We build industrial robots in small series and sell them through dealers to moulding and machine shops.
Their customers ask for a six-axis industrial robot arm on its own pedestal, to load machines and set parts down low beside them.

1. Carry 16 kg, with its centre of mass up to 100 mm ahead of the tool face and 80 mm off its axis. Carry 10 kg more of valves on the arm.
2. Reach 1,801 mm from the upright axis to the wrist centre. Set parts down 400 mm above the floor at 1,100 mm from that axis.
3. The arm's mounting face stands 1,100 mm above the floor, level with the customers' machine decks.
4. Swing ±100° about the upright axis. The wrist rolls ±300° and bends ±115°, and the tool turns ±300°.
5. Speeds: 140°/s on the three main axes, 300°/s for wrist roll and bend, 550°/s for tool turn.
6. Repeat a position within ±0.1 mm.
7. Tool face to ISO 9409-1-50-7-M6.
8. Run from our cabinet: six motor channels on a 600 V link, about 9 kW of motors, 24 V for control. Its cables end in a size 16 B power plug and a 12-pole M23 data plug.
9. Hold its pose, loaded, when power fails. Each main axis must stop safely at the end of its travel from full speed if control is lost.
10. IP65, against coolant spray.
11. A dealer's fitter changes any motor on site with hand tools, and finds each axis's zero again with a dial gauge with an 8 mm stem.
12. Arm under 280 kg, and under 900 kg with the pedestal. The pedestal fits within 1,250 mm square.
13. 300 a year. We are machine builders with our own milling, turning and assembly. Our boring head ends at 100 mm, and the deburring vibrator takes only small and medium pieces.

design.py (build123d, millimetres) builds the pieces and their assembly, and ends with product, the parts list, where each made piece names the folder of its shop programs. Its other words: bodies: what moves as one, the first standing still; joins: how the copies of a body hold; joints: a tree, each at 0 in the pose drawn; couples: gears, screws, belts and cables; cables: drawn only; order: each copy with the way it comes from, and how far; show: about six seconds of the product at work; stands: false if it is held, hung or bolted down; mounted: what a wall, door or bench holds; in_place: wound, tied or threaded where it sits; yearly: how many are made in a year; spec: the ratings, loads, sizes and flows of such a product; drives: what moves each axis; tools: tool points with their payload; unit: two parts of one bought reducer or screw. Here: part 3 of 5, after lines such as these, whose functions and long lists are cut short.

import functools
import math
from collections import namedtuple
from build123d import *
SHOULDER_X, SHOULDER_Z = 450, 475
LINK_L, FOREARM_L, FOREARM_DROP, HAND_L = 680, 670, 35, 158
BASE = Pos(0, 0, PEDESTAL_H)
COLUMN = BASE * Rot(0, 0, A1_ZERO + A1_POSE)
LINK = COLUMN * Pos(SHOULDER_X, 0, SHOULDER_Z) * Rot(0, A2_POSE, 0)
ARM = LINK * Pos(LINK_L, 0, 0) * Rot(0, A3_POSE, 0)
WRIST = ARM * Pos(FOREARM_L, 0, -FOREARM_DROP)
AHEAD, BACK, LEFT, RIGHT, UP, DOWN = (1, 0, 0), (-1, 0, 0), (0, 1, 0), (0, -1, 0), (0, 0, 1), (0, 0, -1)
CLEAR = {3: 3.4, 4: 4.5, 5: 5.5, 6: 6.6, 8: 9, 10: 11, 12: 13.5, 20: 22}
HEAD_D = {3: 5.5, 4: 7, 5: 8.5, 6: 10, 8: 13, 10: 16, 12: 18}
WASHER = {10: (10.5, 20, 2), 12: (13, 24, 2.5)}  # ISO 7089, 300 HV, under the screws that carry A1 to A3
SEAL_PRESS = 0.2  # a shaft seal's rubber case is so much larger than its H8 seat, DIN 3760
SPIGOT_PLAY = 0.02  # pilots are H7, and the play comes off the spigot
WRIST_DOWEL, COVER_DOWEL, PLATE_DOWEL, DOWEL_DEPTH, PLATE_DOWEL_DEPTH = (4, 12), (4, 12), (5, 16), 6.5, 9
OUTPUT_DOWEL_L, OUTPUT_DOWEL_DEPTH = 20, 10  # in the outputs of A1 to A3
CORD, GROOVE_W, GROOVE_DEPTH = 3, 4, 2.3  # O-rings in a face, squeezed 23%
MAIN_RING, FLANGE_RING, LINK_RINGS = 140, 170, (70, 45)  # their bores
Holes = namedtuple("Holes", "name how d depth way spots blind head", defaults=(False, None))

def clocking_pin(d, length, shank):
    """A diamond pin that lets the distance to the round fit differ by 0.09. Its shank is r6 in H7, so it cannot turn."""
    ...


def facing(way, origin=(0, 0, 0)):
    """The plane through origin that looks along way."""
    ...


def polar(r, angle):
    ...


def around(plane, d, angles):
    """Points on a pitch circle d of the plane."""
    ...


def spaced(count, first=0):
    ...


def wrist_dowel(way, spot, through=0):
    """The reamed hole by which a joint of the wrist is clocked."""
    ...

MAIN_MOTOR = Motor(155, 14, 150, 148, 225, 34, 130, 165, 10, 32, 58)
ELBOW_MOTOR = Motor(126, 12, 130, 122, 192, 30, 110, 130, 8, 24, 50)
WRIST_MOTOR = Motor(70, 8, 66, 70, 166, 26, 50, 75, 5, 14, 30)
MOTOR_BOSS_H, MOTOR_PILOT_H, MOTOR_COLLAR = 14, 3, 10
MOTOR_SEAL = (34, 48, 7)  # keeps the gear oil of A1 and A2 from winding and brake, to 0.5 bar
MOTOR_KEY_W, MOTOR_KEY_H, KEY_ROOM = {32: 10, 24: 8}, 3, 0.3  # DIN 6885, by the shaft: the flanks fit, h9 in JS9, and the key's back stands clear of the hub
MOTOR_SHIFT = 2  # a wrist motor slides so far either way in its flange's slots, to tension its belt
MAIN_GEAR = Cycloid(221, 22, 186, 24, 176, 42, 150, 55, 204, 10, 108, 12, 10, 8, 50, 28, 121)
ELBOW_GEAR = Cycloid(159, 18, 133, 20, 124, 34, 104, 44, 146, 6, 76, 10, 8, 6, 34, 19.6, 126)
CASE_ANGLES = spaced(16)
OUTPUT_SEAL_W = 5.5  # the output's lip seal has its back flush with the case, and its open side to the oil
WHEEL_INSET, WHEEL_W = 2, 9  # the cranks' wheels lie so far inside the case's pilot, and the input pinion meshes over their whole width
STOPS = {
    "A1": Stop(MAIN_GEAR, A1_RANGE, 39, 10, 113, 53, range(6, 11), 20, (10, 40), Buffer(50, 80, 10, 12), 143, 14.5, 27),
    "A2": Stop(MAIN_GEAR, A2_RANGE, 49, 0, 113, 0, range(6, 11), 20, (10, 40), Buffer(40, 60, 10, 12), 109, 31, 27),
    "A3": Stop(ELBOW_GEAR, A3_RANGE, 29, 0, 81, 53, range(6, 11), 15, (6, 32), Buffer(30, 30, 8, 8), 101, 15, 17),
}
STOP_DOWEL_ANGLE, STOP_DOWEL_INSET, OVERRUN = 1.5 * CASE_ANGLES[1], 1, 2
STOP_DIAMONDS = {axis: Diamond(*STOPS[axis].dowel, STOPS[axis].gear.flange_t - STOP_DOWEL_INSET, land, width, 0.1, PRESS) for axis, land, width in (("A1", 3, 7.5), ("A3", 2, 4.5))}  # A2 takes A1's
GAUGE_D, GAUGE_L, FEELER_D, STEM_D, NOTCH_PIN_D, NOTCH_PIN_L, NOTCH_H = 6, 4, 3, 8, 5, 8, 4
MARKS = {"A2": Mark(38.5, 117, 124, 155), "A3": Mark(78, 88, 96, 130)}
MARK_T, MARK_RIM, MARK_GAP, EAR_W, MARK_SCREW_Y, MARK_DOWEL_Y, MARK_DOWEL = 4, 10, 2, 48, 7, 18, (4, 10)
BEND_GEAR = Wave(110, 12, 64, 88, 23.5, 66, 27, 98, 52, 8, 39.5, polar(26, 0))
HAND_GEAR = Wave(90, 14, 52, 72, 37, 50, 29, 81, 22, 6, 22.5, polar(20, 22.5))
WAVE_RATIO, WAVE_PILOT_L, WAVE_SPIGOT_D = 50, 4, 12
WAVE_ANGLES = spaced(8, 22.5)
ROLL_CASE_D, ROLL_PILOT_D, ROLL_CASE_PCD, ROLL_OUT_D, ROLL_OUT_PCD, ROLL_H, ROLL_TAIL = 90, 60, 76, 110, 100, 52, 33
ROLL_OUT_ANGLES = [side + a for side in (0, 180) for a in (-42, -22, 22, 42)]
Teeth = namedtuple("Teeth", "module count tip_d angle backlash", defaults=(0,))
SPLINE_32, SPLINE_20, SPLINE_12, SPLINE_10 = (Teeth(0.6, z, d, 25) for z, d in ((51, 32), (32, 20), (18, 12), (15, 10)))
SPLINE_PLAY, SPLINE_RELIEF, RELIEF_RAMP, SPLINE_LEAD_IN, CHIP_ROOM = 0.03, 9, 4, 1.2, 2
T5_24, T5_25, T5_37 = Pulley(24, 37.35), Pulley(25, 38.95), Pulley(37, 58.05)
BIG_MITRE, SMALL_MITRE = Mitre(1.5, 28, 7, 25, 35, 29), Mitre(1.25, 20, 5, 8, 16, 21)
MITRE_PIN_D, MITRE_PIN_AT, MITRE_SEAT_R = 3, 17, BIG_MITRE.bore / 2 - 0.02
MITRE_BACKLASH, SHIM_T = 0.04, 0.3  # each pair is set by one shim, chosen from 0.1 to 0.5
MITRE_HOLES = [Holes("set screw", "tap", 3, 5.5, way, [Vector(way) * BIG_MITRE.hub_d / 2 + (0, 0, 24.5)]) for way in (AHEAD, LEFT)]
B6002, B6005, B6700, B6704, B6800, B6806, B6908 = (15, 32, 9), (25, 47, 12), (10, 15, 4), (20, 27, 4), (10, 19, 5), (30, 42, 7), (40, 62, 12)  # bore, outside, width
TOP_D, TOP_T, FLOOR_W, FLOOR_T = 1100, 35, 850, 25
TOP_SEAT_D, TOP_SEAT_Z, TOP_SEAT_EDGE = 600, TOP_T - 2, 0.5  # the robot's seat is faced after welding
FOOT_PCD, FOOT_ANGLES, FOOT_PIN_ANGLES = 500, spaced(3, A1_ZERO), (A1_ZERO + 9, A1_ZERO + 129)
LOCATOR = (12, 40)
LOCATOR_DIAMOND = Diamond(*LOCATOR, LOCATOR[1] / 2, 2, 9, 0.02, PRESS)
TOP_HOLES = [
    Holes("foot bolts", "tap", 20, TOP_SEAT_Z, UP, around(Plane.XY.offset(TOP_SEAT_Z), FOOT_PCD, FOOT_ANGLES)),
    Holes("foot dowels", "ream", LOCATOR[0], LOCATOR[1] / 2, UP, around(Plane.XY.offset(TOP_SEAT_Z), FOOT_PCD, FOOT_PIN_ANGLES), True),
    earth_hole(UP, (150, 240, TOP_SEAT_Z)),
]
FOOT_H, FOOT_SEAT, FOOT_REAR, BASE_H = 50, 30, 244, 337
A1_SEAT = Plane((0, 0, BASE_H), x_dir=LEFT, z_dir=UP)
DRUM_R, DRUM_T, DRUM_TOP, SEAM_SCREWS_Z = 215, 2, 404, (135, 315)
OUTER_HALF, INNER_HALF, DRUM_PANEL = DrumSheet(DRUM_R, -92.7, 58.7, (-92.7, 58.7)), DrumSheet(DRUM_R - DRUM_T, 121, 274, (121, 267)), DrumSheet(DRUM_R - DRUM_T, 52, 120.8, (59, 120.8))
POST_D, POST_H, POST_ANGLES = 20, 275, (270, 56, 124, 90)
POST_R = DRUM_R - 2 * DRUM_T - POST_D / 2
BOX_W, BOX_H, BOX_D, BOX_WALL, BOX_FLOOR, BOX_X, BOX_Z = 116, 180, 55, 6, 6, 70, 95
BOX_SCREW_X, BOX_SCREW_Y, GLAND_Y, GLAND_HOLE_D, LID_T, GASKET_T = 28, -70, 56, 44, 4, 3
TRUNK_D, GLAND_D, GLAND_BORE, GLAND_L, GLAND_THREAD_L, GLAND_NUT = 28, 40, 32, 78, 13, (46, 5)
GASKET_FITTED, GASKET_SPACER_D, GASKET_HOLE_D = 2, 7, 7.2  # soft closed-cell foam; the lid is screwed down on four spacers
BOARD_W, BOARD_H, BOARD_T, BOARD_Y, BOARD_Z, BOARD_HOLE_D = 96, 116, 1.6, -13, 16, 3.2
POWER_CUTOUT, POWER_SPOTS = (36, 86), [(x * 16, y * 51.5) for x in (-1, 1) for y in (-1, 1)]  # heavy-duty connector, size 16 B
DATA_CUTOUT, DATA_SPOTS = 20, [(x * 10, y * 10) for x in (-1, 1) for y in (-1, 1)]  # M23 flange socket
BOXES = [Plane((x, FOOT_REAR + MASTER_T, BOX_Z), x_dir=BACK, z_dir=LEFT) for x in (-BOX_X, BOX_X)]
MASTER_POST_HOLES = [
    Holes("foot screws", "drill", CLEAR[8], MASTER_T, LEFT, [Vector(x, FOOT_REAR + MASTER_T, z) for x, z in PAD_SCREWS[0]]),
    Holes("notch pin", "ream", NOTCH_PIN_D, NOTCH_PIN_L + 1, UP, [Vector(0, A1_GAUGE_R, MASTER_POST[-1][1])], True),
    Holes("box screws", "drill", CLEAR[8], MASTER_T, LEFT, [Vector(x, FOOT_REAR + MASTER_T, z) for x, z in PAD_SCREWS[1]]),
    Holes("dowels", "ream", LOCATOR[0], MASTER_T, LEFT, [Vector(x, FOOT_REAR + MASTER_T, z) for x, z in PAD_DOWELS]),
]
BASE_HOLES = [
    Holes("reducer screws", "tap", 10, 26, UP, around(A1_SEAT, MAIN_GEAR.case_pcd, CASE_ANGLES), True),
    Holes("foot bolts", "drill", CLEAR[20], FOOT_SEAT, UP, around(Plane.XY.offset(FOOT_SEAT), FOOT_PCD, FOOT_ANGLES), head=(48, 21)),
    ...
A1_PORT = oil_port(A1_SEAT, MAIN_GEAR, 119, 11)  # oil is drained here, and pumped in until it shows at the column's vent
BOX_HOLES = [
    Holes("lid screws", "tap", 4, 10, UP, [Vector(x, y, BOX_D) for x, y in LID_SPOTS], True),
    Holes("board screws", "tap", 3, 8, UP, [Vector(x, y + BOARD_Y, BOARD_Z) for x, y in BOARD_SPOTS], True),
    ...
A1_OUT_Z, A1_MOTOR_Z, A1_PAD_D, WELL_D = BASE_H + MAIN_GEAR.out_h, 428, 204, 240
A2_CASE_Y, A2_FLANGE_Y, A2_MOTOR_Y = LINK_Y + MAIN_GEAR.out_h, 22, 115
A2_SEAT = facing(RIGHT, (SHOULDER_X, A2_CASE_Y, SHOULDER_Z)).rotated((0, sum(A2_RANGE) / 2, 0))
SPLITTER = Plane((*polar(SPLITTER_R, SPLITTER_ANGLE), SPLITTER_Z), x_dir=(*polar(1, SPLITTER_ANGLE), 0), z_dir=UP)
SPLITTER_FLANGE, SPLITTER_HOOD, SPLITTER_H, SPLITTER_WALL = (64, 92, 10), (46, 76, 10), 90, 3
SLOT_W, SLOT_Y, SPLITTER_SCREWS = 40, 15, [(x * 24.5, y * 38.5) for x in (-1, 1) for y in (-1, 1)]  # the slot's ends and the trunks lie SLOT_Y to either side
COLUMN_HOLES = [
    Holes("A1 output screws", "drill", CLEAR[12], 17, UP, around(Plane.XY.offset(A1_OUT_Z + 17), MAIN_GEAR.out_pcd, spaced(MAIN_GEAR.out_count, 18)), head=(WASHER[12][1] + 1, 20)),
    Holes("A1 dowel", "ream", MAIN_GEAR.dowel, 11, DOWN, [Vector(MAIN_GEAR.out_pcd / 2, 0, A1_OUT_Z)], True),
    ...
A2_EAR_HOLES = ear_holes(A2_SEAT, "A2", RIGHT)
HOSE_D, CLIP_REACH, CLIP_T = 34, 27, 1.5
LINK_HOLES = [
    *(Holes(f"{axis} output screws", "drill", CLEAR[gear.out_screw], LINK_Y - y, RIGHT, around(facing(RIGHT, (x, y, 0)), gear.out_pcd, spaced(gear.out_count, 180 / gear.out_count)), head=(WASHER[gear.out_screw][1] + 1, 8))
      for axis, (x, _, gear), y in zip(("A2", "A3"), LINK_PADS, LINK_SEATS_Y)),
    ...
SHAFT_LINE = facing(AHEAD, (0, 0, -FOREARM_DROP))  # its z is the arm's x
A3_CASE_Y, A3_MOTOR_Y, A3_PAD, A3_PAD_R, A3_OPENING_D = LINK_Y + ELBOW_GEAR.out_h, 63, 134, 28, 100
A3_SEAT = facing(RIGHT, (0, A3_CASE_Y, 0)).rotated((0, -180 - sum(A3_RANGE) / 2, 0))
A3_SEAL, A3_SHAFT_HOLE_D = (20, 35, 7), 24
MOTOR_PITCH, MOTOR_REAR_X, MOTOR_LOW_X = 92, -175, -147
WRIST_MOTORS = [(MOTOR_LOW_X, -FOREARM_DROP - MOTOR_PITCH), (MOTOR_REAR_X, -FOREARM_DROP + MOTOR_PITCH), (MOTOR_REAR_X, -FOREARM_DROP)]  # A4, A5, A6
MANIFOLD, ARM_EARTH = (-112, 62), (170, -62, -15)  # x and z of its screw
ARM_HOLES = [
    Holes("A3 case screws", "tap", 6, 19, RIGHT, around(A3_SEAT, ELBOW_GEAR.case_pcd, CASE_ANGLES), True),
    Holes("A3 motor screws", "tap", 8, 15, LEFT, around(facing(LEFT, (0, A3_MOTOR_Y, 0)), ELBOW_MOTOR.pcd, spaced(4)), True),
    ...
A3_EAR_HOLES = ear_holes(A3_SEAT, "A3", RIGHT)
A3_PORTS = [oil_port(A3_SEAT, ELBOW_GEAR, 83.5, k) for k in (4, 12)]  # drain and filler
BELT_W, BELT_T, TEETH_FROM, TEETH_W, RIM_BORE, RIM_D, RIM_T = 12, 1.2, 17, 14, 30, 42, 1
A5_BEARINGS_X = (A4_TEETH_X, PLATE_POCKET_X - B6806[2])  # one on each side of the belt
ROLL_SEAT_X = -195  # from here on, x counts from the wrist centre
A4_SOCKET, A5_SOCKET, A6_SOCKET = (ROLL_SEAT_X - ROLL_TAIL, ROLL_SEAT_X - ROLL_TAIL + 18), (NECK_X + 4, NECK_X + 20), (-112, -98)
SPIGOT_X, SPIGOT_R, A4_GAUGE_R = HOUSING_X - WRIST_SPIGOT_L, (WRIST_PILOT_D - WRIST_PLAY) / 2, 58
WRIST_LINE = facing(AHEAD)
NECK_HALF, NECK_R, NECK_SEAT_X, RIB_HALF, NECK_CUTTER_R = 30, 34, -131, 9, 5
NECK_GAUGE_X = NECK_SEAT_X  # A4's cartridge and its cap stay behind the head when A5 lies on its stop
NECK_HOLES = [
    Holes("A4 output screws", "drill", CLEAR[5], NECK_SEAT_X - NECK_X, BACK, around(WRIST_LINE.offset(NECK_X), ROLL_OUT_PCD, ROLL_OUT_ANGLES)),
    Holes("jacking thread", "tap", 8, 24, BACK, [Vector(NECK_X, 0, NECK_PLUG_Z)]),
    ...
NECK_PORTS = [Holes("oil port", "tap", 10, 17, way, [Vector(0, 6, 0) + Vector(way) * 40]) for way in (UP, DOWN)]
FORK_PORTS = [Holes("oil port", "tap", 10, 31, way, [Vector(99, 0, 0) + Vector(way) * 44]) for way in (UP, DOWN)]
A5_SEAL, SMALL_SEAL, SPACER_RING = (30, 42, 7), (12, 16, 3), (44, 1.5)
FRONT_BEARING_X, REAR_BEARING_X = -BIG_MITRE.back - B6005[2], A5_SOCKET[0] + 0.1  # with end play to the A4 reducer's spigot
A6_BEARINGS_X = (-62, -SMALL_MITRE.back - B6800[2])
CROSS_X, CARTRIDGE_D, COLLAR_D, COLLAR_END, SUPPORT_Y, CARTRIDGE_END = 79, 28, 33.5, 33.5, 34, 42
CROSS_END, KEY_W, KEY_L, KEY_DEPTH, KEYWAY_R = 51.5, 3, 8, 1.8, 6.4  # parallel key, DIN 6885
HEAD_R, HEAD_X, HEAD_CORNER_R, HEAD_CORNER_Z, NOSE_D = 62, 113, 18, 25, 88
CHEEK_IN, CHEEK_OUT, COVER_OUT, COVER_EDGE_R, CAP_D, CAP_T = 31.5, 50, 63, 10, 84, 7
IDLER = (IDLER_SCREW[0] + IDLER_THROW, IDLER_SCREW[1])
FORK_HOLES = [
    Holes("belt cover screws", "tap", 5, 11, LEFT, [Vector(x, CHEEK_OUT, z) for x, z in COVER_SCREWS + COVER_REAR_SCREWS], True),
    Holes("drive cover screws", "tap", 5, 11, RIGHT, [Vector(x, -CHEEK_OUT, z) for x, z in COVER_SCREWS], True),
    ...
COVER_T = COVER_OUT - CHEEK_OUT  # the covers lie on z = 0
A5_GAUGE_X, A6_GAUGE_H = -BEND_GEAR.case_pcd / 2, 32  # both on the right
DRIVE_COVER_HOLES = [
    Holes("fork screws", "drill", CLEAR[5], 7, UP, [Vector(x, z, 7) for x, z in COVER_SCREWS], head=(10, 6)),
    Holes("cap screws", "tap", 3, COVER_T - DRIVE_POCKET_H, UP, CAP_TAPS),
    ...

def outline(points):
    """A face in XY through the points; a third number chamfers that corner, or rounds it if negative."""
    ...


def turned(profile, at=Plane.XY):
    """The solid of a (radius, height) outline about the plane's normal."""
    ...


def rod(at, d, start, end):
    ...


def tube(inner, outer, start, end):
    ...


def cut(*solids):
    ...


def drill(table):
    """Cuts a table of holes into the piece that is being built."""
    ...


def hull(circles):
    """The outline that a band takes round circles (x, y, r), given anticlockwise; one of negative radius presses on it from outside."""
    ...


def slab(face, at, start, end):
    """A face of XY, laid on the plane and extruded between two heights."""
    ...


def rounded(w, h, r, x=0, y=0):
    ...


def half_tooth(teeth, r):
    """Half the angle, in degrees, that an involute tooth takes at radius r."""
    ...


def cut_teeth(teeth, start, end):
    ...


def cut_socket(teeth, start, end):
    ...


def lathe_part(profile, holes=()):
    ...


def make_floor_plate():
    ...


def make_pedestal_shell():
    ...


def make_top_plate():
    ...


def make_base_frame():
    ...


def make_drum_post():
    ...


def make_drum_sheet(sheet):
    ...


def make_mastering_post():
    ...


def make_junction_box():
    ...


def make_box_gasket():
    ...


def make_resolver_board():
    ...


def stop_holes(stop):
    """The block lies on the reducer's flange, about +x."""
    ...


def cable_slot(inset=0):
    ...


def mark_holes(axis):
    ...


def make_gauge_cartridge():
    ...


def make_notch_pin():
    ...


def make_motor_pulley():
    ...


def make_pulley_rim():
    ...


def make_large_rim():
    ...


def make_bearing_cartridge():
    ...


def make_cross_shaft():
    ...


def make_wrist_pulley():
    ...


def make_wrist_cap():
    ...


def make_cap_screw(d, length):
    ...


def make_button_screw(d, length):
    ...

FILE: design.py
def make_set_screw(d, length):
    with BuildPart() as screw:
        add(turned([(0, -length), (d / 2, -length, min(0.06 * d, 0.6)), (d / 2, 0), (0, 0)]))
        cut(slab(outline([polar(0.28 * d, a) for a in spaced(6)]), Plane.XY, -0.39 * d, 0))
    return screw.part


def make_hexagon(flats, height, d, length):
    """A hexagon bolt or a screw plug."""
    with BuildPart() as bolt:
        add(turned([(0, -length), (d / 2, -length, 0.6), (d / 2, 0), (0, 0)]))
        with BuildSketch():
            RegularPolygon(flats / 2, 6, major_radius=False)
        extrude(amount=height)
    return bolt.part


def make_cover_plug():
    with BuildPart() as plug:
        add(turned([(0, -4.5), (5, -4.5, 0.5), (5, 0), (9, 0), (9, 3, 0.8), (0, 3)]))
        cut(slab(outline([polar(2.9, a) for a in spaced(6)]), Plane.XY, -1, 3))
    return plug.part


def make_buffer(buffer):
    """Its steel sole and stud are one solid with it."""
    return lathe_part([(0, -buffer.stud_l), (buffer.stud / 2, -buffer.stud_l, 0.6), (buffer.stud / 2, 0), (buffer.d / 2, 0), (buffer.d / 2, buffer.length, -3), (0, buffer.length)])


def make_ring(bore_d, d, height):
    return lathe_part(tube(bore_d / 2, d / 2, 0, height))


def make_dowel(d, length):
    return lathe_part([(0, 0), (d / 2, 0, 0.3), (d / 2, length, 0.3), (0, length)])


def make_diamond_pin(size):
    """Its shank is pressed in; the head bears only toward +y and -y."""
    shank_r, r = (size.d + size.press) / 2, (size.d - size.play) / 2
    flanks = [(size.width / 2, 0), (size.land / 2, r), (0, r + 1), (-size.land / 2, r)]
    with BuildPart() as pin:
        add(turned([(0, 0), (shank_r, 0, 0.3), (shank_r, size.shank), (r, size.shank), (r, size.length, min(size.d / 8, 1)), (0, size.length)]))
        cut(slab(Face(Wire.make_circle(size.d), [Wire.make_polygon(flanks + [(-x, -y) for x, y in flanks])]), Plane.XY, size.shank, size.length))
    return pin.part


def make_gauge_cap():
    r = STEM_D / 2 + 0.1  # squeezed in the cartridge
    return lathe_part([(r - 1, -5), (r, -5, 0.5), (r, 0), (6, 0), (6, 1.5, 0.5), (0, 1.5), (0, 0), (r - 1, 0)])


def make_o_ring(bore_d, cord):
    with BuildPart() as ring:
        Torus((bore_d + cord) / 2, cord / 2)
    return ring.part


def make_bearing_ring(size, outer):
    """The balls of the thin sealed bearings are a band on the inner ring."""
    bore_d, d, width = size
    at = lambda share: (bore_d + share * (d - bore_d)) / 2
    land, play = (at(0.36), 0.02) if outer else (at(0.32), 0)
    balls = [(land, 0.3 * width - play), (at(0.7) + play, 0.3 * width - play), (at(0.7) + play, 0.7 * width + play), (land, 0.7 * width + play)] * (size in (B6700, B6704, B6806, B6908))
    return lathe_part([(at(outer), width, 0.3), (at(outer), 0, 0.3), (land, 0), *balls, (land, width)])


def make_lip_seal(shaft_d, d, width):
    """Its open side, +z, faces the oil."""
    k = min((d - shaft_d) / 10, 1)
    r, lip, wall = (d + SEAL_PRESS) / 2, shaft_d / 2 - 0.3 * k, 1.5 * k  # the lip is drawn free, inside the shaft that spreads it
    return lathe_part([(lip + k, 0), (r, 0), (r, width, 0.4 * k), (r - wall, width), (r - wall, wall), (lip + 2 * k, wall), (lip + 2 * k, width - k), (lip, width - 2 * k)])


def make_key():
    with BuildPart() as key:
        add(slab(hull([(0, CROSS_END - KEY_L + KEY_W / 2, KEY_W / 2), (0, CROSS_END - KEY_W / 2, KEY_W / 2)]), Plane.XZ, KEY_DEPTH - 5 - KEY_W, KEY_DEPTH - 5))
    return key.part


def make_belt(first, second, distance, width, idler=None):
    """The back of a toothed belt round two pulleys, and under its idler; its teeth are left off."""
    with BuildPart() as belt:
        for grow, mode in ((BELT_T, Mode.ADD), (0.02, Mode.SUBTRACT)):
            pressed = [(*idler, grow - BELT_T - B6002[1] / 2)] if idler else []
            extrude(hull([(0, 0, first.tip_d / 2 + grow), (distance, 0, second.tip_d / 2 + grow), *pressed]), width, UP, mode=mode)
    return belt.part


def make_mitre_gear(gear, pinned):
    """The cones' apex is the origin."""
    m, r, s = gear.module, gear.module * gear.count / 2, math.sqrt(0.5)
    toe, flat = 1 - gear.face * s / r, Teeth(m, gear.count / s, m * (gear.count / s + 2), 20, MITRE_BACKLASH / 2)
    heel = lambda h, k=1: (k * (r + h * s), k * (r - h * s))
    hole, land = gear.bore / 2, 6.4 if pinned else 16
    hub = [(gear.hub_d / 2, gear.back - 0.5), (land, gear.back - 0.5), (land, gear.back)]
    flank = []
    for h in (-1.25 * m, -0.6 * m, 0, 0.6 * m, 1.2 * m):
        x, y = polar(r / s + h, 180 / flat.count - half_tooth(flat, r / s + h))
        flank.append((heel(x - r / s), y))
    gap = [Vector(u, side * y, z) for side in (1, -1) for (u, z), y in flank[::side]]
    with BuildPart() as mitre:
        add(turned([(hole, heel(-1.6 * m, toe)[1]), heel(-1.6 * m, toe), heel(m, toe), heel(m), heel(-1.8 * m), (gear.hub_d / 2, heel(-1.8 * m)[1]), *hub, (hole, gear.back)]))
        tooth_gap = Solid.make_loft([Wire.make_polygon([p * k for p in gap]) for k in (toe - 0.05, 1.05)], ruled=True)
        add([tooth_gap.rotate(Axis.Z, a) for a in spaced(gear.count)], mode=Mode.SUBTRACT)
        if pinned:
            cut(rod(facing(AHEAD, (0, 0, MITRE_PIN_AT)), MITRE_PIN_D, -gear.hub_d, gear.hub_d))
        else:
            drill(MITRE_HOLES)
    return mitre.part


# A motor stands on its flange, with the shaft toward -z and the plugs on its +x side.
def motor_inside(motor):
    """Radii of the stator's seat, of the air gap and of the shaft, and the heights of the bearings."""
    seat = min(motor.flats, motor.corners) / 2 - 0.05 * motor.flats - 1.5
    return seat, 0.6 * seat, motor.shaft_d / 2 + 1, [(f * motor.length, (f + 0.06) * motor.length) for f in (0.03, 0.65)]


def plug_seats(motor):
    """Resolver, then power."""
    return [Vector(motor.flats / 2, y, f * motor.length) for y, f in ((-13, 0.84), (13, 0.54))]


def plug_holes(motor):
    return [Holes("plugs", "tap", 6, 4, AHEAD, plug_seats(motor))]


def make_motor_housing(motor):
    seat, _, shaft, ((a, b), (c, d)) = motor_inside(motor)
    length, u, v = motor.length, motor.flats / 2, motor.corners * math.sqrt(0.5) - motor.flats / 2
    octagon = lambda k: outline([(k * x, k * y, -0.04 * u) for x, y in ((u, -v), (u, v), (v, u), (-v, u), (-u, v), (-u, -v), (-v, -u), (v, -u))])
    with BuildPart() as housing:
        extrude(rounded(motor.flange, motor.flange, motor.flange / 7), motor.flange_t, UP)
        add(slab(octagon(1), Plane.XY, 0, length))
        chamfer(housing.edges().group_by(Axis.Z)[-1], 0.02 * u)
        add(turned([(0, 0), (motor.boss_d / 2, 0), (motor.boss_d / 2, length + MOTOR_BOSS_H, -3), (0, length + MOTOR_BOSS_H)]))
        cut(slab(outline([polar(motor.boss_d / 6, a) for a in spaced(6)]), Plane.XY, length + MOTOR_BOSS_H - 5, length + MOTOR_BOSS_H))  # the cap over the shaft's end has a key socket
        add(rod(Plane.XY, motor.pilot_d - SPIGOT_PLAY, -MOTOR_PILOT_H, 0))
        add([slab(rounded(20, 20, 2), facing(AHEAD, spot), -8, 0) for spot in plug_seats(motor)])
        for f in (0.11, 0.7, 0.93):  # seams of the end shields and the cover
            cut(slab(Face(octagon(1.01).outer_wire(), [octagon(1 - 1 / u).outer_wire()]), Plane.XY, f * length, f * length + 1.2))
        for spot in around(Plane.XY, motor.pcd, spaced(4, 45)):
            for across, start, end in ((CLEAR[motor.screw], -1, motor.flange_t), (HEAD_D[motor.screw] + 2, motor.flange_t, length)):
                slot = hull([(0, -MOTOR_SHIFT, across / 2), (0, MOTOR_SHIFT, across / 2)])
                cut(slab(slot, Plane(spot), start, end) if motor is WRIST_MOTOR else rod(Plane(spot), across, start, end))
        if motor is MAIN_MOTOR:
            cut(rod(Plane.XY, MOTOR_SEAL[1], -MOTOR_PILOT_H, MOTOR_SEAL[2] - MOTOR_PILOT_H))
            cut(*(rod(facing(way, (-18, 0, 0.8 * length)), 9, u - 6, u) for way in (LEFT, RIGHT)))  # for the lifting tackle
        r = shaft + 0.3
        cut(turned([(0, -5), (r, -5), (r, a), (2 * shaft, a), (2 * shaft, b), (seat, b), (seat, c), (2 * shaft, c), (2 * shaft, d), (seat, d), (seat, 0.96 * length), (0, 0.96 * length)]))
        drill(plug_holes(motor))
    return housing.part


def make_motor_stator(motor):
    seat, gap, _, _ = motor_inside(motor)
    a, b, c, d = (f * motor.length for f in (0.11, 0.18, 0.56, 0.63))
    return lathe_part([(gap + 2, a, -2), (seat - 3, a, -2), (seat - 3, b), (seat, b), (seat, c), (seat - 3, c), (seat - 3, d, -2), (gap + 2, d, -2), (gap + 2, c), (gap, c), (gap, b), (gap + 2, b)])


def make_motor_bearing(motor):
    _, _, shaft, ((a, b), _) = motor_inside(motor)
    return make_ring(2 * shaft + 0.06, 4 * shaft, b - a)


def make_motor_brake(motor):
    seat, gap, shaft, _ = motor_inside(motor)
    a, b, d = (f * motor.length for f in (0.71, 0.8, 0.86))
    return lathe_part([(shaft + 4, a + 1), (seat, a + 1), (seat, d), (shaft + 4, d), (shaft + 4, b + 4.3), (gap + 5, b + 4.3), (gap + 5, b - 0.3), (shaft + 4, b - 0.3)])


def make_motor_resolver(motor):
    _, _, shaft, _ = motor_inside(motor)
    return lathe_part(tube(shaft + 0.4, shaft + 12, 0.88 * motor.length, 0.96 * motor.length))


def rotor_holes(motor):
    return [Holes("shaft screw", "tap", {32: 8, 24: 6, 14: 4}[motor.shaft_d], {32: 24, 24: 20, 14: 11}[motor.shaft_d], DOWN, [Vector(0, 0, -motor.shaft_l)], True)]


def motor_key(motor, start, room=0):
    half = MOTOR_KEY_W[motor.shaft_d] / 2
    return slab(outline(tube(-half, half, motor.shaft_d / 4, motor.shaft_d / 2 + MOTOR_KEY_H + room)), Plane.XY, 2 - motor.shaft_l, start)


def make_motor_rotor(motor):
    _, gap, shaft, ((_, b), (c, _)) = motor_inside(motor)
    at, splined = lambda f: f * motor.length, motor is WRIST_MOTOR
    end = [(SPLINE_12.tip_d / 2, -motor.shaft_l, 0.6), (SPLINE_12.tip_d / 2, -MOTOR_COLLAR), (shaft, -MOTOR_COLLAR)] if splined else [(motor.shaft_d / 2, -motor.shaft_l, 1), (motor.shaft_d / 2, -5), (shaft, -5)]
    with BuildPart() as rotor:
        add(turned([
            (0, -motor.shaft_l), *end, (shaft, b + 0.05), (shaft + 2, b + 0.05), (shaft + 2, at(0.18)), (gap - 0.6, at(0.18)), (gap - 0.6, at(0.56)), (shaft + 2, at(0.56)), (shaft + 2, c - 0.05),
            (shaft, c - 0.05), (shaft, at(0.8)), (gap + 4, at(0.8)), (gap + 4, at(0.8) + 4), (shaft, at(0.8) + 4), (shaft, at(0.95)), (0, at(0.95)),
        ]))
        if splined:
            cut_teeth(SPLINE_12, -motor.shaft_l, -MOTOR_COLLAR)
        else:
            add(motor_key(motor, -8))
        drill(rotor_holes(motor))
    return rotor.part


PLUG_AXIS_H, PLUG_L = 17, (46, 56)  # M17: resolver and power, which are keyed differently


def plug_barrel(tilt):
    return Plane((0, 0, PLUG_AXIS_H), z_dir=(polar(1, tilt)[0], 0, polar(1, tilt)[1]))


def make_motor_plug(tilt, length):
    with BuildPart() as plug:
        add(turned([(0, -3.5), (3, -3.5), (3, 0), (9.5, 0), (9.5, 4), (8, 4), (8, PLUG_AXIS_H), (0, PLUG_AXIS_H)]))
        add(turned([(0, -10), (9.5, -10, -4), (9.5, 13), (10.5, 13, 0.6), (10.5, 29, 0.6), (9, 29), (9, length - 12), (10, length - 12), (10, length - 6), (7, length), (0, length)], plug_barrel(tilt)))
    return plug.part


# A cycloidal reducer stands on its case's seat, with the output toward +z. Pins, lobes and teeth are left off
def cycloid_inside(gear):
    """Radius of the bearings' seats, and the heights of the two bearings and the two discs."""
    start, bearing, disc = 14.5 - gear.pilot_l, 0.08 * gear.out_d, 0.06 * gear.out_d
    discs = [(z, z + disc) for z in (start + bearing + 0.5, start + bearing + 1 + disc)]
    return 0.55 * gear.out_d, [(z, z + bearing) for z in (start, discs[1][1] + 0.5)], discs


def post_spots(gear, first=0):
    """The carrier's three posts. One stands under the output's dowel, and takes its pressing force straight down to an anvil"""
    return [Vector(polar(0.28 * gear.out_d, a)) for a in spaced(3, first)]


def crank_spots(gear):
    return post_spots(gear, 60)


def cycloid_holes(gear):
    face = Plane.XY.offset(gear.out_h)
    return [
        Holes("output screws", "tap", gear.out_screw, 21, UP, around(face, gear.out_pcd, spaced(gear.out_count, 180 / gear.out_count)), True),
        Holes("dowel", "ream", gear.dowel, OUTPUT_DOWEL_DEPTH, UP, around(face, gear.out_pcd, [0]), True),
    ]


def stop_dowel_holes(gear):
    """The reducer is ordered with these, for its stop block."""
    d = next(stop.dowel[0] for stop in STOPS.values() if stop.gear is gear)
    return Holes("stop dowels", "ream", d, gear.flange_t, UP, around(Plane.XY.offset(gear.flange_t), gear.case_pcd, (180 - STOP_DOWEL_ANGLE, 180 + STOP_DOWEL_ANGLE)))


def make_cycloid_case(gear):
    r, ((_, a), (b, _)), _ = cycloid_inside(gear)
    pilot, flange, shell = gear.pilot_d / 2 - 0.01, gear.flange_d / 2, gear.body_d / 2
    return lathe_part([
        (r, -gear.pilot_l), (pilot, -gear.pilot_l, 1), (pilot, -12), (pilot - 2.5, -12), (pilot - 2.5, -8), (pilot, -8), (pilot, 0), (flange, 0, 0.5), (flange, gear.flange_t, 0.5),
        (shell, gear.flange_t), (shell, gear.body_h, 0.5), (r, gear.body_h), (r, b), (r - 3, b), (r - 3, a), (r, a),
    ], [Holes("screws", "drill", CLEAR[gear.case_screw], gear.flange_t, DOWN, around(Plane.XY, gear.case_pcd, CASE_ANGLES)), stop_dowel_holes(gear)])


def make_cycloid_bearing(gear):
    r, ((a, b), _), _ = cycloid_inside(gear)
    return make_ring(0.94 * gear.out_d + 0.06, 2 * r, b - a)


def make_cycloid_output(gear):
    _, ((a, b), (c, d)), _ = cycloid_inside(gear)
    inner, race, r = gear.bore / 2, 0.47 * gear.out_d, gear.out_d / 2 - 0.01
    with BuildPart() as carrier:
        add(turned([(inner, c), (race, c), (race, d + 0.05), (r, d + 0.05), (r, gear.out_h, 0.8), (inner, gear.out_h)]))
        add([rod(Plane(spot), 0.2 * gear.out_d, b, c) for spot in post_spots(gear)])
        add(turned([(inner, a - 2), (r, a - 2), (r, a - 0.05), (race, a - 0.05), (race, b), (inner, b)]))
        cut(*(rod(Plane(spot), 0.13 * gear.out_d, a - 2, c + 3) for spot in crank_spots(gear)))
        drill(cycloid_holes(gear))
    return carrier.part


def make_cycloid_disc(gear):
    r, _, ((a, b), _) = cycloid_inside(gear)
    with BuildPart() as disc:
        with BuildSketch():
            Circle(r - 3.3)
            Circle(gear.bore / 2 - 4, mode=Mode.SUBTRACT)
            with Locations(*crank_spots(gear)):
                Circle(0.065 * gear.out_d, mode=Mode.SUBTRACT)
            with Locations(*post_spots(gear)):
                Circle(0.1 * gear.out_d + 1.5, mode=Mode.SUBTRACT)
        extrude(amount=b - a)
    return disc.part


def make_cycloid_crank(gear):
    _, (_, (c, _)), _ = cycloid_inside(gear)
    wheel, journal, z = 0.28 * gear.out_d - gear.gear_d / 2 - 0.3, 0.065 * gear.out_d, WHEEL_INSET - gear.pilot_l
    return lathe_part([(0, z), (wheel, z), (wheel, z + WHEEL_W), (journal, z + WHEEL_W), (journal, c + 3), (0, c + 3)])


def pinion_seat(motor):
    return -motor.shaft_l - 30


def make_input_pinion(motor, gear, reach):
    """Drawn on its motor's flange; it is keyed, and a screw draws it onto the shaft."""
    screw, hub, r, floor = rotor_holes(motor)[0].d, motor.shaft_d / 2 + 5, gear.gear_d / 2, -motor.shaft_l - 0.5
    shank, teeth_end = max(r, A3_SEAL[0] / 2), WHEEL_W + 1 - reach
    with BuildPart() as pinion:
        add(turned([
            (motor.shaft_d / 2 + 0.01, -5), (hub, -5, 0.5), (hub, floor - 4, 2), (shank, floor - 4), (shank, teeth_end + 1), (r - 0.01, teeth_end), (r - 0.01, -reach, 0.5), (HEAD_D[screw] / 2 + 0.5, -reach),
            (HEAD_D[screw] / 2 + 0.5, pinion_seat(motor)), (CLEAR[screw] / 2, pinion_seat(motor)), (CLEAR[screw] / 2, floor), (motor.shaft_d / 2 + 0.01, floor),
        ]))
        cut(motor_key(motor, -5, KEY_ROOM))
    return pinion.part


# Strain wave reducers stand the same way: circular spline in the case, flexspline on the output, wave generator on the input.
def wave_holes(gear):
    angles = WAVE_ANGLES if gear is BEND_GEAR else spaced(gear.out_count)
    return [Holes("output screws", "tap", 5, 12, UP, around(Plane.XY.offset(gear.out_h), gear.out_pcd, angles)), wrist_dowel(UP, (*gear.dowel, gear.out_h))]


BEND_PIN_HOLE = Holes("notch pin", "ream", NOTCH_PIN_D, NOTCH_PIN_L + 1, UP, [Vector(A5_GAUGE_X, 0, BEND_GEAR.flange_t)], True)
HAND_GAUGE_HOLE = Holes("gauge", "ream", GAUGE_D, GAUGE_L + 1, BACK, [Vector(-HAND_GEAR.body_d / 2, 0, A6_GAUGE_H)])


def make_wave_case(gear):
    cam, out, h, pilot = gear.cam_r, gear.out_d / 2 + 0.05, gear.out_h, gear.pilot_d / 2 - 0.01
    mouth = [(12.55, 0), (18, 0), (18, -WAVE_PILOT_L)] if gear is BEND_GEAR else [(6.05, -WAVE_PILOT_L)]
    lip, step = ([(out, gear.body_h)], 12.5) if gear is BEND_GEAR else ([(32, gear.body_h), (32, h - 1), (out, h - 1)], 14)
    return lathe_part([
        *mouth, (pilot, -WAVE_PILOT_L, 0.5), (pilot, 0), (gear.flange_d / 2, 0, 0.5), (gear.flange_d / 2, gear.flange_t, 1), (gear.body_d / 2, gear.flange_t), (gear.body_d / 2, gear.body_h, 1), *lip,
        (out, h - 4.95), (out + 3, h - 4.95), (out + 3, h - 10.05), (out, h - 10.05), (out, h - step), (cam + 1.3, h - step), (cam + 1.3, 4), (mouth[0][0], 4),
    ], [Holes("screws", "drill", CLEAR[4], gear.flange_t, DOWN, around(Plane.XY, gear.case_pcd, WAVE_ANGLES)), BEND_PIN_HOLE if gear is BEND_GEAR else HAND_GAUGE_HOLE])


def make_wave_output(gear):
    cam, out, h = gear.cam_r, (gear.out_d - SPIGOT_PLAY) / 2, gear.out_h
    return lathe_part([
        (0, h - 14.5), (cam + 0.1, h - 14.5), (cam + 0.1, 5), (cam + 1.1, 5), (cam + 1.1, h - 13.5), (out, h - 13.5), (out, h - 10), (out + 3, h - 10), (out + 3, h - 5), (out, h - 5), (out, h),
        (WAVE_SPIGOT_D / 2, h), (WAVE_SPIGOT_D / 2, h - 2.5), (0, h - 2.5),
    ], wave_holes(gear))


def make_wave_input(gear):
    cam, seat = [(gear.cam_r, 4.05), (gear.cam_r, 12), (0, 12)], CROSS_X + SMALL_MITRE.back - HEAD_X
    if gear is BEND_GEAR:
        return lathe_part([(0, -12), (MITRE_SEAT_R, -12, 0.5), (MITRE_SEAT_R, SHIM_T - 1), (16, SHIM_T - 1), (16, -0.05), (12.5, -0.05), (12.5, 4.05), *cam])
    pin = Holes("cross pin", "ream", MITRE_PIN_D, 8, AHEAD, [Vector(4, 0, CROSS_X + MITRE_PIN_AT - HEAD_X)])
    return lathe_part([(0, seat - 11), (3.99, seat - 11, 0.5), (3.99, seat), (8, seat), (8, -WAVE_PILOT_L - 0.05), (6, -WAVE_PILOT_L - 0.05), (6, 4.05), *cam], [pin])


ROLL_CASE_HOLES = [Holes("housing screws", "tap", 5, 11, DOWN, around(Plane.XY, ROLL_CASE_PCD, WAVE_ANGLES), True)]
ROLL_OUT_HOLES = [Holes("neck screws", "tap", 5, 10, UP, around(Plane.XY.offset(ROLL_H), ROLL_OUT_PCD, ROLL_OUT_ANGLES)), wrist_dowel(UP, (ROLL_OUT_PCD / 2, 0, ROLL_H))]


def make_roll_case():
    r, pilot = ROLL_CASE_D / 2, ROLL_PILOT_D / 2 - 0.01
    return lathe_part([(19.05, -5), (pilot, -5, 0.5), (pilot, 0), (r, 0), (r, 33), (r + 2, 33), (r + 2, 39), (r, 39), (r, 41), (31.3, 41), (31.3, 4), (19.05, 4)], ROLL_CASE_HOLES)


def make_roll_output():
    r, spigot = ROLL_CASE_D / 2 + 0.05, B6005[1] / 2 - 0.01
    return lathe_part([
        (r, 28), (ROLL_OUT_D / 2, 28), (ROLL_OUT_D / 2, ROLL_H), (spigot, ROLL_H), (spigot, ROLL_H + 4, 0.4), (19.05, ROLL_H + 4), (19.05, 44), (30.1, 44), (30.1, 8), (31.1, 8), (31.1, 41.5),
        (r, 41.5), (r, 39.05), (r + 2, 39.05), (r + 2, 32.95), (r, 32.95),
    ], ROLL_OUT_HOLES)


def make_roll_input():
    a, b = (x - ROLL_SEAT_X for x in A4_SOCKET)
    with BuildPart() as shaft:
        add(turned([(15.2, a, 0.5), (19, a), (19, -7), (21, -7), (21, -5.05), (19, -5.05), (19, 4.05), (30, 4.05), (30, 18), (19, 18), (19, 50), (11.5, 50), (11.5, b + CHIP_ROOM), (16.3, b + CHIP_ROOM), (16.3, b), (15.2, b)]))
        cut_socket(SPLINE_32, a, b)
    return shaft.part


def make_bumper():
    return lathe_part([(0, -4.5), (2.7, -4.5, 0.5), (2.7, 0), (5, 0), (5, 2, -1), (0, 2)])  # the stem is squeezed in its hole


def make_hose_clip():
    """A pipe clip, DIN 3016; the rubber lining that grips the hose is left off."""
    ring = facing(LEFT, (CLIP_REACH, 0, HOSE_D / 2 + CLIP_T))
    with BuildPart() as clip:
        add(rod(ring, HOSE_D + 2 * CLIP_T + 0.2, -7.5, 7.5))
        add(slab(outline([(-7.5, -7.5, -6), (CLIP_REACH, -7.5), (CLIP_REACH, 7.5), (-7.5, 7.5, -6)]), Plane.XY, 0, 2 * CLIP_T))
        cut(rod(ring, HOSE_D + 0.2, -8, 8), rod(Plane.XY, CLEAR[6], 0, 2 * CLIP_T), Solid.make_box(80, 20, 2, Plane((-10, -10, -2))))
    return clip.part


HOSE_BORE, SPLITTER_SOCKET = 29, 6
SPLITTER_PORT_AT = facing(LEFT, (0, SPLITTER_HOOD[1] / 2, 56))
SPLITTER_OUTLETS = {"A1": [(-9, -2, 8), (-9, -22, 10)], "A2": [(9, 22, 8), (9, 2, 10)]}  # x, y and diameter of the resolver's lead and the motor's
SPLITTER_EARTH_AT = facing(RIGHT, (0, -SPLITTER_HOOD[1] / 2, 22))
MANIFOLD_PORT_AT = Plane((*polar(32, 45), 24), x_dir=UP, z_dir=(*polar(1, -45), 0)).offset(-12)  # its end face; z points up the hose
MANIFOLD_L, MANIFOLD_SOCKET, MANIFOLD_LUG_T, LEAD_D = 44, 30, 6, 8
MANIFOLD_OUTLETS = {axis: [polar(13, a) for a in pair] for axis, pair in (("A3", (337.5, 22.5)), ("A4", (292.5, 247.5)), ("A5", (67.5, 112.5)), ("A6", (157.5, 202.5)))}


def make_splitter():
    """The seals of its outlets and the gasket under it are left off."""
    w, h, r = SPLITTER_HOOD
    with BuildPart() as splitter:
        extrude(rounded(w, h, r), SPLITTER_H, UP)
        fillet(splitter.edges().group_by(Axis.Z)[-1], 4)
        add([slab(rounded(*SPLITTER_FLANGE), Plane.XY, 0, 5), slab(cable_slot(0.2), Plane.XY, -11, 0)])
        add(turned([(0, -2), (19, -2), (19, 6), (21, 6), (21, 20, 1), (0, 20)], SPLITTER_PORT_AT))
        cut(slab(rounded(w - 2 * SPLITTER_WALL, h - 2 * SPLITTER_WALL, r - SPLITTER_WALL), Plane.XY, 5, SPLITTER_H - SPLITTER_WALL), slab(cable_slot(2), Plane.XY, -11, 5))
        cut(rod(SPLITTER_PORT_AT, HOSE_BORE, -5, 20), rod(SPLITTER_PORT_AT, HOSE_D + 0.5, SPLITTER_SOCKET, 20), rod(SPLITTER_EARTH_AT, 4, -5, 0))
        cut(*(rod(Plane((x, y, SPLITTER_H)), d + 0.5, -5, 0) for pair in SPLITTER_OUTLETS.values() for x, y, d in pair))
        drill([Holes("screws", "drill", CLEAR[5], 5, DOWN, [Vector(spot) for spot in SPLITTER_SCREWS])])
    return splitter.part


def make_manifold():
    """It ends the hose, whose eight leads go straight on through its sealing insert."""
    with BuildPart() as manifold:
        extrude(hull([(0, 0, 10), (*polar(32, 45), 12)]), MANIFOLD_LUG_T, UP)
        add(turned([(0, 0), (22, 0, 1.5), (22, 24), (19, 26), (19, 30), (21, 30), (21, MANIFOLD_L, 1), (0, MANIFOLD_L)], MANIFOLD_PORT_AT))
        cut(turned([(0, 8), (18, 8), (18, 22), (HOSE_BORE / 2, MANIFOLD_SOCKET), (HOSE_D / 2 + 0.25, MANIFOLD_SOCKET), (HOSE_D / 2 + 0.25, MANIFOLD_L), (0, MANIFOLD_L)], MANIFOLD_PORT_AT))
        cut(*(rod(MANIFOLD_PORT_AT.shift_origin(MANIFOLD_PORT_AT.from_local_coords(spot)), LEAD_D + 0.5, 0, 8) for pair in MANIFOLD_OUTLETS.values() for spot in pair))
        drill([Holes("screw", "drill", CLEAR[6], MANIFOLD_LUG_T, DOWN, [Vector(0, 0, 0)])])
    return manifold.part


def make_gland():
    """Its sealing ring and the insert that grips the cable are left off."""
    r, hole = GLAND_D / 2, GLAND_BORE / 2
    return lathe_part([(hole, -GLAND_THREAD_L), (r, -GLAND_THREAD_L, 0.6), (r, 0), (r + 4, 0), (r + 4, 7), (r, 7), (r, 14), (r + 3, 14), (r + 3, 28), (hole + 3, 30), (hole + 3, GLAND_L, 1), (hole, GLAND_L)])


def make_gland_nut():
    flats, height = GLAND_NUT
    with BuildPart() as nut:
        with BuildSketch():
            RegularPolygon(flats / 2, 6, major_radius=False)
            Circle(GLAND_D / 2, mode=Mode.SUBTRACT)
        extrude(amount=height)
    return nut.part


def make_grommet():
    r = COLUMN_HOLES[9].d / 2 + 0.2  # squeezed in its hole
    return lathe_part([(r - 3, -17), (r, -17, 1), (r, 0), (r + 2, 0), (r + 2, 2.5, -1), (r - 3, 2.5, -1)])


def make_power_connector():
    with BuildPart() as socket:
        extrude(rounded(43, 113, 4), 4, UP)
        add(slab(rounded(42, 93, 4), Plane.XY, 4, 29))
        add(slab(rounded(34, 84, 3), Plane.XY, -16, 0))
        cut(slab(rounded(36, 86, 2), Plane.XY, 18, 29))
        drill([Holes("screws", "drill", CLEAR[4], 4, DOWN, [Vector(spot) for spot in POWER_SPOTS])])
    return socket.part

def make_data_connector():
    with BuildPart() as socket:
        extrude(rounded(26, 26, 3), 3, UP)
        add(turned([(0, -8), (9.8, -8), (9.8, 3), (11, 3), (11, 22, 0.5), (9, 22), (9, 12), (0, 12)]))
        drill([Holes("screws", "drill", CLEAR[3], 3, DOWN, [Vector(spot) for spot in DATA_SPOTS])])
    return socket.part


def make_drum_band(sheet):
    """It is stuck on its sheet of the drum, and narrows the gap under the column to 2 mm."""
    r, (start, end) = sheet.r + 0.03, sheet.band
    side = Plane.XZ.rotated((0, 0, start)) * outline([(r, DRUM_TOP - 20), (r + 6, DRUM_TOP - 20, -2), (r + 6, DRUM_TOP + 6, -2), (r, DRUM_TOP + 6)])
    with BuildPart() as band:
        revolve(side, Axis.Z, end - start)
    return band.part


# ================================================================ places
def on(frame, way, origin=(0, 0, 0), turn=0):
    return frame * facing(way, origin).location * Rot(0, 0, turn)


def seats(frame, holes, lift=0, way=None):
    """Where the screws or dowels of a row of holes sit, lift above the holes' spots."""
    return [on(frame, way or holes.way, spot + Vector(way or holes.way) * lift) for spot in holes.spots]


def relieved(at, round_fit):
    """A diamond pin's place, turned so that it is free toward the joint's round fit."""
    toward = (at.inverse() * round_fit).position
    return at * Rot(0, 0, math.degrees(math.atan2(toward.Y, toward.X)))


def pin_pair(frame, holes, lift):
    """The dowel's place, and the diamond pin's."""
    first, second = seats(frame, holes, lift)
    return first, relieved(second, first)


def circle(frame, pcd, angles, height):
    return [frame * Pos(*polar(pcd / 2, a), height) for a in angles]


def plug_places(frame, motor, swivel):
    return [frame * Plane(seat, x_dir=swivel, z_dir=AHEAD).location for seat in plug_seats(motor)]


TOP = BASE * Pos(0, 0, -TOP_SEAT_Z)
BOX_AT = [BASE * box.location for box in BOXES]  # data, power
LID_AT = [box * Pos(0, 0, BOX_D + GASKET_FITTED) for box in BOX_AT]
BOARD_AT = BOX_AT[0] * Pos(0, BOARD_Y, BOARD_Z)
EARTHS = {"box": seats(BOX_AT[1], BOX_HOLES[4]), "base": seats(BASE, BASE_HOLES[6]), "pedestal": seats(TOP, TOP_HOLES[2]), "column": seats(COLUMN, COLUMN_HOLES[12]), "link": seats(LINK, LINK_HOLES[6]), "arm": seats(ARM, ARM_HOLES[9])}
EARTHS_AT = [at for places in EARTHS.values() for at in places]
FOOT_PINS_AT = [at * Rot(0, 0, sum(FOOT_PIN_ANGLES) / 2 + 90) for at in seats(TOP, TOP_HOLES[1], -LOCATOR[1] / 2)]
PAD_PINS_AT = seats(BASE, BASE_HOLES[5], -LOCATOR[1] / 2)
SEAM_WAYS = [(*polar(1, a), 0) for a in POST_ANGLES]
SEAMS = [on(BASE, way, Vector(way) * sheet.r + (0, 0, z)) for way, sheet in zip(SEAM_WAYS, (OUTER_HALF, OUTER_HALF, INNER_HALF, DRUM_PANEL)) for z in SEAM_SCREWS_Z]
CASES = {"A1": BASE * A1_SEAT.location, "A2": COLUMN * A2_SEAT.location, "A3": ARM * A3_SEAT.location}
OUTPUTS = {"A1": COLUMN * Pos(0, 0, BASE_H), "A2": on(LINK, RIGHT, (0, A2_CASE_Y, 0)), "A3": on(LINK, RIGHT, (LINK_L, A3_CASE_Y, 0))}
MAIN_CASES, MAIN_OUTPUTS = [CASES["A1"], CASES["A2"]], [OUTPUTS["A1"], OUTPUTS["A2"]]
STOPS_AT = {axis: CASES[axis] * Pos(0, 0, stop.gear.flange_t) * Rot(0, 0, 180) for axis, stop in STOPS.items()}
MARKS_AT = {axis: CASES[axis] * Rot(0, 0, mark.angle) for axis, mark in MARKS.items()}
EARS = [(COLUMN, A2_EAR_HOLES), (ARM, A3_EAR_HOLES)]
FLANGE_AT = on(COLUMN, LEFT, (SHOULDER_X, A2_FLANGE_Y, SHOULDER_Z))
MAIN_MOTORS_AT = [on(COLUMN, UP, (0, 0, A1_MOTOR_Z), 180), on(COLUMN, LEFT, (SHOULDER_X, A2_MOTOR_Y, SHOULDER_Z), 180)]
A3_MOTOR_AT = on(ARM, LEFT, (0, A3_MOTOR_Y, 0), -135)
WRIST_MOTORS_AT = [on(ARM, BACK, (x, 0, z)) for x, z in WRIST_MOTORS]
DRIVEN_AT = [on(ARM, AHEAD, (x, 0, z)) for x, z in WRIST_MOTORS]  # what sits on their shafts
PLUGS_AT = {
    "A1": plug_places(MAIN_MOTORS_AT[0], MAIN_MOTOR, UP), "A2": plug_places(MAIN_MOTORS_AT[1], MAIN_MOTOR, DOWN), "A3": plug_places(A3_MOTOR_AT, ELBOW_MOTOR, RIGHT),
    **{axis: plug_places(at, WRIST_MOTOR, DOWN) for axis, at in zip(("A4", "A5", "A6"), WRIST_MOTORS_AT)},
}
A1_PLUG_TILT = 68
SHAFTS_AT, WRIST_AT = ARM * SHAFT_LINE.location, WRIST * WRIST_LINE.location
ROLL_AT, BEND_AT, HAND_AT = WRIST_AT * Pos(0, 0, ROLL_SEAT_X), on(WRIST, RIGHT, (0, -NECK_HALF, 0)), WRIST_AT * Pos(0, 0, HEAD_X)
CROSS_AT = [on(WRIST, LEFT, (x, 0, 0), 180 / SMALL_MITRE.count) for x in (0, CROSS_X)]
BIG_MITRES_AT = [on(WRIST, BACK), on(WRIST, RIGHT, turn=180 / BIG_MITRE.count)]
SMALL_MITRES_AT = [on(WRIST, BACK), *CROSS_AT, on(WRIST, AHEAD, (CROSS_X, 0, 0))]
IDLER_AT = on(WRIST, LEFT) * Pos(IDLER)
COVERS_AT = [on(WRIST, LEFT, (0, CHEEK_OUT, 0)), on(WRIST, RIGHT, (0, -CHEEK_OUT, 0))]
CAPS_AT = [cover * Pos(0, 0, COVER_T) for cover in COVERS_AT]
TOOL_AT = HAND_AT * Pos(0, 0, HAND_GEAR.out_h)
CLIPS_AT = [*(on(LINK, RIGHT, spot, -90) for spot in LINK_HOLES[5].spots), *(on(ARM, UP, spot, turn) for spot, turn in zip(ARM_HOLES[5].spots, (-135, 90)))]
SPLITTER_AT, MANIFOLD_AT = COLUMN * SPLITTER.location, on(ARM, LEFT, (MANIFOLD[0], A3_MOTOR_Y, MANIFOLD[1]))
GAUGES_AT = [  # A1 to A6
    *seats(COLUMN, COLUMN_HOLES[6]), *(seats(at, mark_holes(axis)[0])[0] for axis, at in MARKS_AT.items()), on(WRIST, AHEAD, (NECK_GAUGE_X, 0, A4_GAUGE_R)),
    *seats(COVERS_AT[1], DRIVE_COVER_HOLES[5]), *seats(HAND_AT, HAND_GAUGE_HOLE),
]
NOTCH_PINS_AT = seats(BASE, MASTER_POST_HOLES[1]) + seats(LINK, LINK_HOLES[4]) + seats(BEND_AT, BEND_PIN_HOLE)
WRIST_DOWELS_AT = [
    relieved(seats(frame, holes, -DOWEL_DEPTH)[0], pilot)
    for frame, holes, pilot in ((ARM, ARM_HOLES[8], SHAFTS_AT), (WRIST, NECK_HOLES[6], ROLL_AT), (BEND_AT, wave_holes(BEND_GEAR)[1], BEND_AT), (HAND_AT, wave_holes(HAND_GEAR)[1], HAND_AT))
]
MARK_PINS_AT = [pin_pair(frame, dowels, -DOWEL_DEPTH) for frame, (_, dowels) in EARS]
PLATE_PINS_AT, COVER_PINS_AT = pin_pair(ARM, ARM_HOLES[4], -PLATE_DOWEL_DEPTH), pin_pair(WRIST, FORK_HOLES[2], -DOWEL_DEPTH)
CLOCKING_PINS = {
    "Main dowel": clocking_pin(MAIN_GEAR.dowel, OUTPUT_DOWEL_L, OUTPUT_DOWEL_DEPTH), "A3 dowel": clocking_pin(ELBOW_GEAR.dowel, OUTPUT_DOWEL_L, OUTPUT_DOWEL_DEPTH), "Wrist dowel": clocking_pin(*WRIST_DOWEL, DOWEL_DEPTH),
    "Mastering plate diamond pin": clocking_pin(*MARK_DOWEL, DOWEL_DEPTH), "Plate diamond pin": clocking_pin(*PLATE_DOWEL, PLATE_DOWEL_DEPTH), "Cover diamond pin": clocking_pin(*COVER_DOWEL, DOWEL_DEPTH),
}
PORTS_AT = [seats(frame, port, -1)[0] for frame, ports in ((BASE, [A1_PORT]), (ARM, A3_PORTS), (WRIST, NECK_PORTS + FORK_PORTS)) for port in ports]
PINION_REACH = {  # from the motor's flange to the wheels' far face; A1's pinion comes through the output, the others from the case's side
    "A1": A1_MOTOR_Z - BASE_H + MAIN_GEAR.pilot_l - WHEEL_INSET,
    "A2": A2_MOTOR_Y - A2_CASE_Y - MAIN_GEAR.pilot_l + WHEEL_INSET + WHEEL_W,
    "A3": A3_MOTOR_Y - A3_CASE_Y - ELBOW_GEAR.pilot_l + WHEEL_INSET + WHEEL_W,
}


def case_screws(axis):
    gear = STOPS[axis].gear
    return [CASES[axis] * Pos(*polar(gear.case_pcd / 2, a), gear.flange_t) for k, a in enumerate(CASE_ANGLES) if k not in STOPS[axis].screws]


def stop_dowels(axis):
    gear = STOPS[axis].gear
    return pin_pair(CASES[axis], stop_dowel_holes(gear), STOP_DOWEL_INSET - gear.flange_t)


def buffer_places(axis):
    return [seats(STOPS_AT[axis], holes)[0] for holes in stop_holes(STOPS[axis])[2:]]


def in_groove(frame, face):
    return frame * face.location * Pos(0, 0, CORD / 2 - GROOVE_DEPTH)


def lifted(places, heights):
    return [place * Pos(0, 0, z) for place in places for z in heights]


if __name__ == "__main__":
    screw, dowel = functools.cache(make_cap_screw), functools.cache(make_dowel)
    shell, post, box, gasket, gland, clip = make_pedestal_shell(), make_drum_post(), make_junction_box(), make_box_gasket(), make_gland(), make_hose_clip()
    foot_bolt, foot_washer, seam_screw, seam_washer, cap_screw = make_hexagon(30, 12.5, 20, 60), make_ring(21, 37, 3), make_button_screw(6, 20), make_ring(6.4, 12, 1.6), make_button_screw(3, 10)
    main_case, main_output, main_bearing, main_disc, main_crank = (make(MAIN_GEAR) for make in (make_cycloid_case, make_cycloid_output, make_cycloid_bearing, make_cycloid_disc, make_cycloid_crank))
    elbow_bearing, elbow_disc, elbow_crank = (make(ELBOW_GEAR) for make in (make_cycloid_bearing, make_cycloid_disc, make_cycloid_crank))
    (main_r, main_bearings, main_discs), (elbow_r, elbow_bearings, elbow_discs) = cycloid_inside(MAIN_GEAR), cycloid_inside(ELBOW_GEAR)
    main_seal, main_o_ring = make_lip_seal(MAIN_GEAR.out_d, 2 * main_r, OUTPUT_SEAL_W), make_o_ring(MAIN_GEAR.pilot_d - 5, 3)
    buffers, washers = {axis: make_buffer(stop.buffer) for axis, stop in STOPS.items()}, {d: make_ring(*size) for d, size in WASHER.items()}
    oil_plug, gauge, notch_pin, window_plug = make_hexagon(14, 7, 10, 10), make_gauge_cartridge(), make_notch_pin(), make_set_screw(16, 12)
    motor_seal, small_seal, cartridge_shim, gasket_spacer = make_lip_seal(*MOTOR_SEAL), make_lip_seal(*SMALL_SEAL), make_ring(28.1, 33, SHIM_T), make_ring(4.3, GASKET_SPACER_D, GASKET_FITTED)
    motor_parts = (make_motor_housing, make_motor_stator, make_motor_rotor, make_motor_bearing, make_motor_brake, make_motor_resolver)
    main, elbow, small = ([make(motor) for make in motor_parts] for motor in (MAIN_MOTOR, ELBOW_MOTOR, WRIST_MOTOR))
    angled_plugs = [make_motor_plug(0, length) for length in PLUG_L]
    motor_pulley, wrist_pulley, rim, large_rim, arm_belt = make_motor_pulley(), make_wrist_pulley(), make_pulley_rim(), make_large_rim(), make_belt(T5_37, T5_25, MOTOR_PITCH, BELT_W)
    big_mitre, small_mitre = make_mitre_gear(BIG_MITRE, False), make_mitre_gear(SMALL_MITRE, True)
    inner, outer = ({size: make_bearing_ring(size, ring) for size in (B6002, B6005, B6700, B6704, B6800, B6806, B6908)} for ring in (False, True))
    places_6005 = lifted([WRIST_AT], (FRONT_BEARING_X, REAR_BEARING_X))
    places_6800 = lifted([WRIST_AT], A6_BEARINGS_X) + lifted(CROSS_AT, (SMALL_MITRE.back, CARTRIDGE_END - B6800[2]))
    places_6806 = [SHAFTS_AT * Pos(0, 0, A5_BEARINGS_X[0]), CROSS_AT[0] * Pos(0, 0, SUPPORT_Y), SHAFTS_AT * Pos(0, 0, A5_BEARINGS_X[1])]
    cartridge, cross_shaft, key, pulley_washer, cap, bumper = make_bearing_cartridge(), make_cross_shaft(), make_key(), make_ring(4.3, 12, 1), make_wrist_cap(), make_bumper()
    diamond_pin, gauge_cap, gland_nut, earth_washer, earth_terminal = make_diamond_pin(LOCATOR_DIAMOND), make_gauge_cap(), make_gland_nut(), make_ring(5.3, 10, 0.8), make_ring(5.3, 10, 1)
    stop_diamonds, clocking = ({name: make_diamond_pin(size) for name, size in sizes.items()} for sizes in (STOP_DIAMONDS, CLOCKING_PINS))
    face_ring, bonded_seal, port_plug, mitre_screw = make_o_ring(MAIN_RING, CORD), make_ring(8.7, 14, 1), make_set_screw(10, 10), make_set_screw(3, 5)

    assembly = Compound(children=[
        Pos() * make_floor_plate(),  # Floor plate-1
        *[on(Pos(0, 0, FLOOR_T), UP, turn=a) * shell for a in spaced(2)],  # Pedestal shell
        TOP * make_top_plate(),  # Top plate-1
        FOOT_PINS_AT[0] * dowel(*LOCATOR),  # Foot dowel-1
        PAD_PINS_AT[0] * dowel(*LOCATOR),  # Mastering post dowel-1
        *[at * diamond_pin for at in (FOOT_PINS_AT[1], PAD_PINS_AT[1])],  # Diamond pin
        BASE * make_base_frame(),  # Base frame-1
        *[at * foot_washer for at in seats(BASE, BASE_HOLES[1])],  # Foot washer
        *[at * foot_bolt for at in seats(BASE, BASE_HOLES[1], 3)],  # Foot bolt
        *[BASE * Rot(0, 0, a - 90) * Pos(0, POST_R, FOOT_H) * post for a in POST_ANGLES],  # Drum post
        *[at * screw(8, 35) for at in seats(BASE, BASE_HOLES[3])],  # Post screw
        BASE * make_drum_sheet(INNER_HALF),  # Inner drum half-1
        BASE * make_drum_sheet(OUTER_HALF),  # Outer drum half-1
        BASE * make_drum_sheet(DRUM_PANEL),  # Drum panel-1
        BASE * make_drum_band(INNER_HALF),  # Inner drum band-1
        BASE * make_drum_band(OUTER_HALF),  # Outer drum band-1
        BASE * make_drum_band(DRUM_PANEL),  # Rear drum band-1
        *[at * seam_washer for at in SEAMS],  # Seam washer
        *[at * seam_screw for at in lifted(SEAMS, [1.6])],  # Seam screw
        BASE * make_mastering_post(),  # Mastering post-1
        *[at * screw(8, 35) for at in seats(BASE, MASTER_POST_HOLES[0])],  # Mastering post screw
        *[at * notch_pin for at in NOTCH_PINS_AT],  # Notch pin
        *[at * box for at in BOX_AT],  # Junction box
        *[on(at, DOWN, (0, GLAND_Y, 0)) * gland for at in BOX_AT],  # Cable gland
        *[at * Pos(0, GLAND_Y, BOX_FLOOR) * gland_nut for at in BOX_AT],  # Gland nut
        *[seat * bonded_seal for at in BOX_AT for seat in seats(at, BOX_HOLES[2])],  # Bonded seal
        *[seat * screw(8, 40) for at in BOX_AT for seat in seats(at, BOX_HOLES[2], 1)],  # Box screw
        *[at * earth_washer for at in EARTHS_AT],  # Earth washer
        *[at * earth_terminal for at in lifted(EARTHS_AT, [0.8])],  # Earth terminal
        *[at * screw(5, 10) for at in lifted(EARTHS_AT, [1.8])],  # Earth screw
        BOARD_AT * make_resolver_board(),  # Resolver board-1
        *[at * screw(3, 8) for at in seats(BOX_AT[0], BOX_HOLES[1], BOARD_T)],  # Board screw
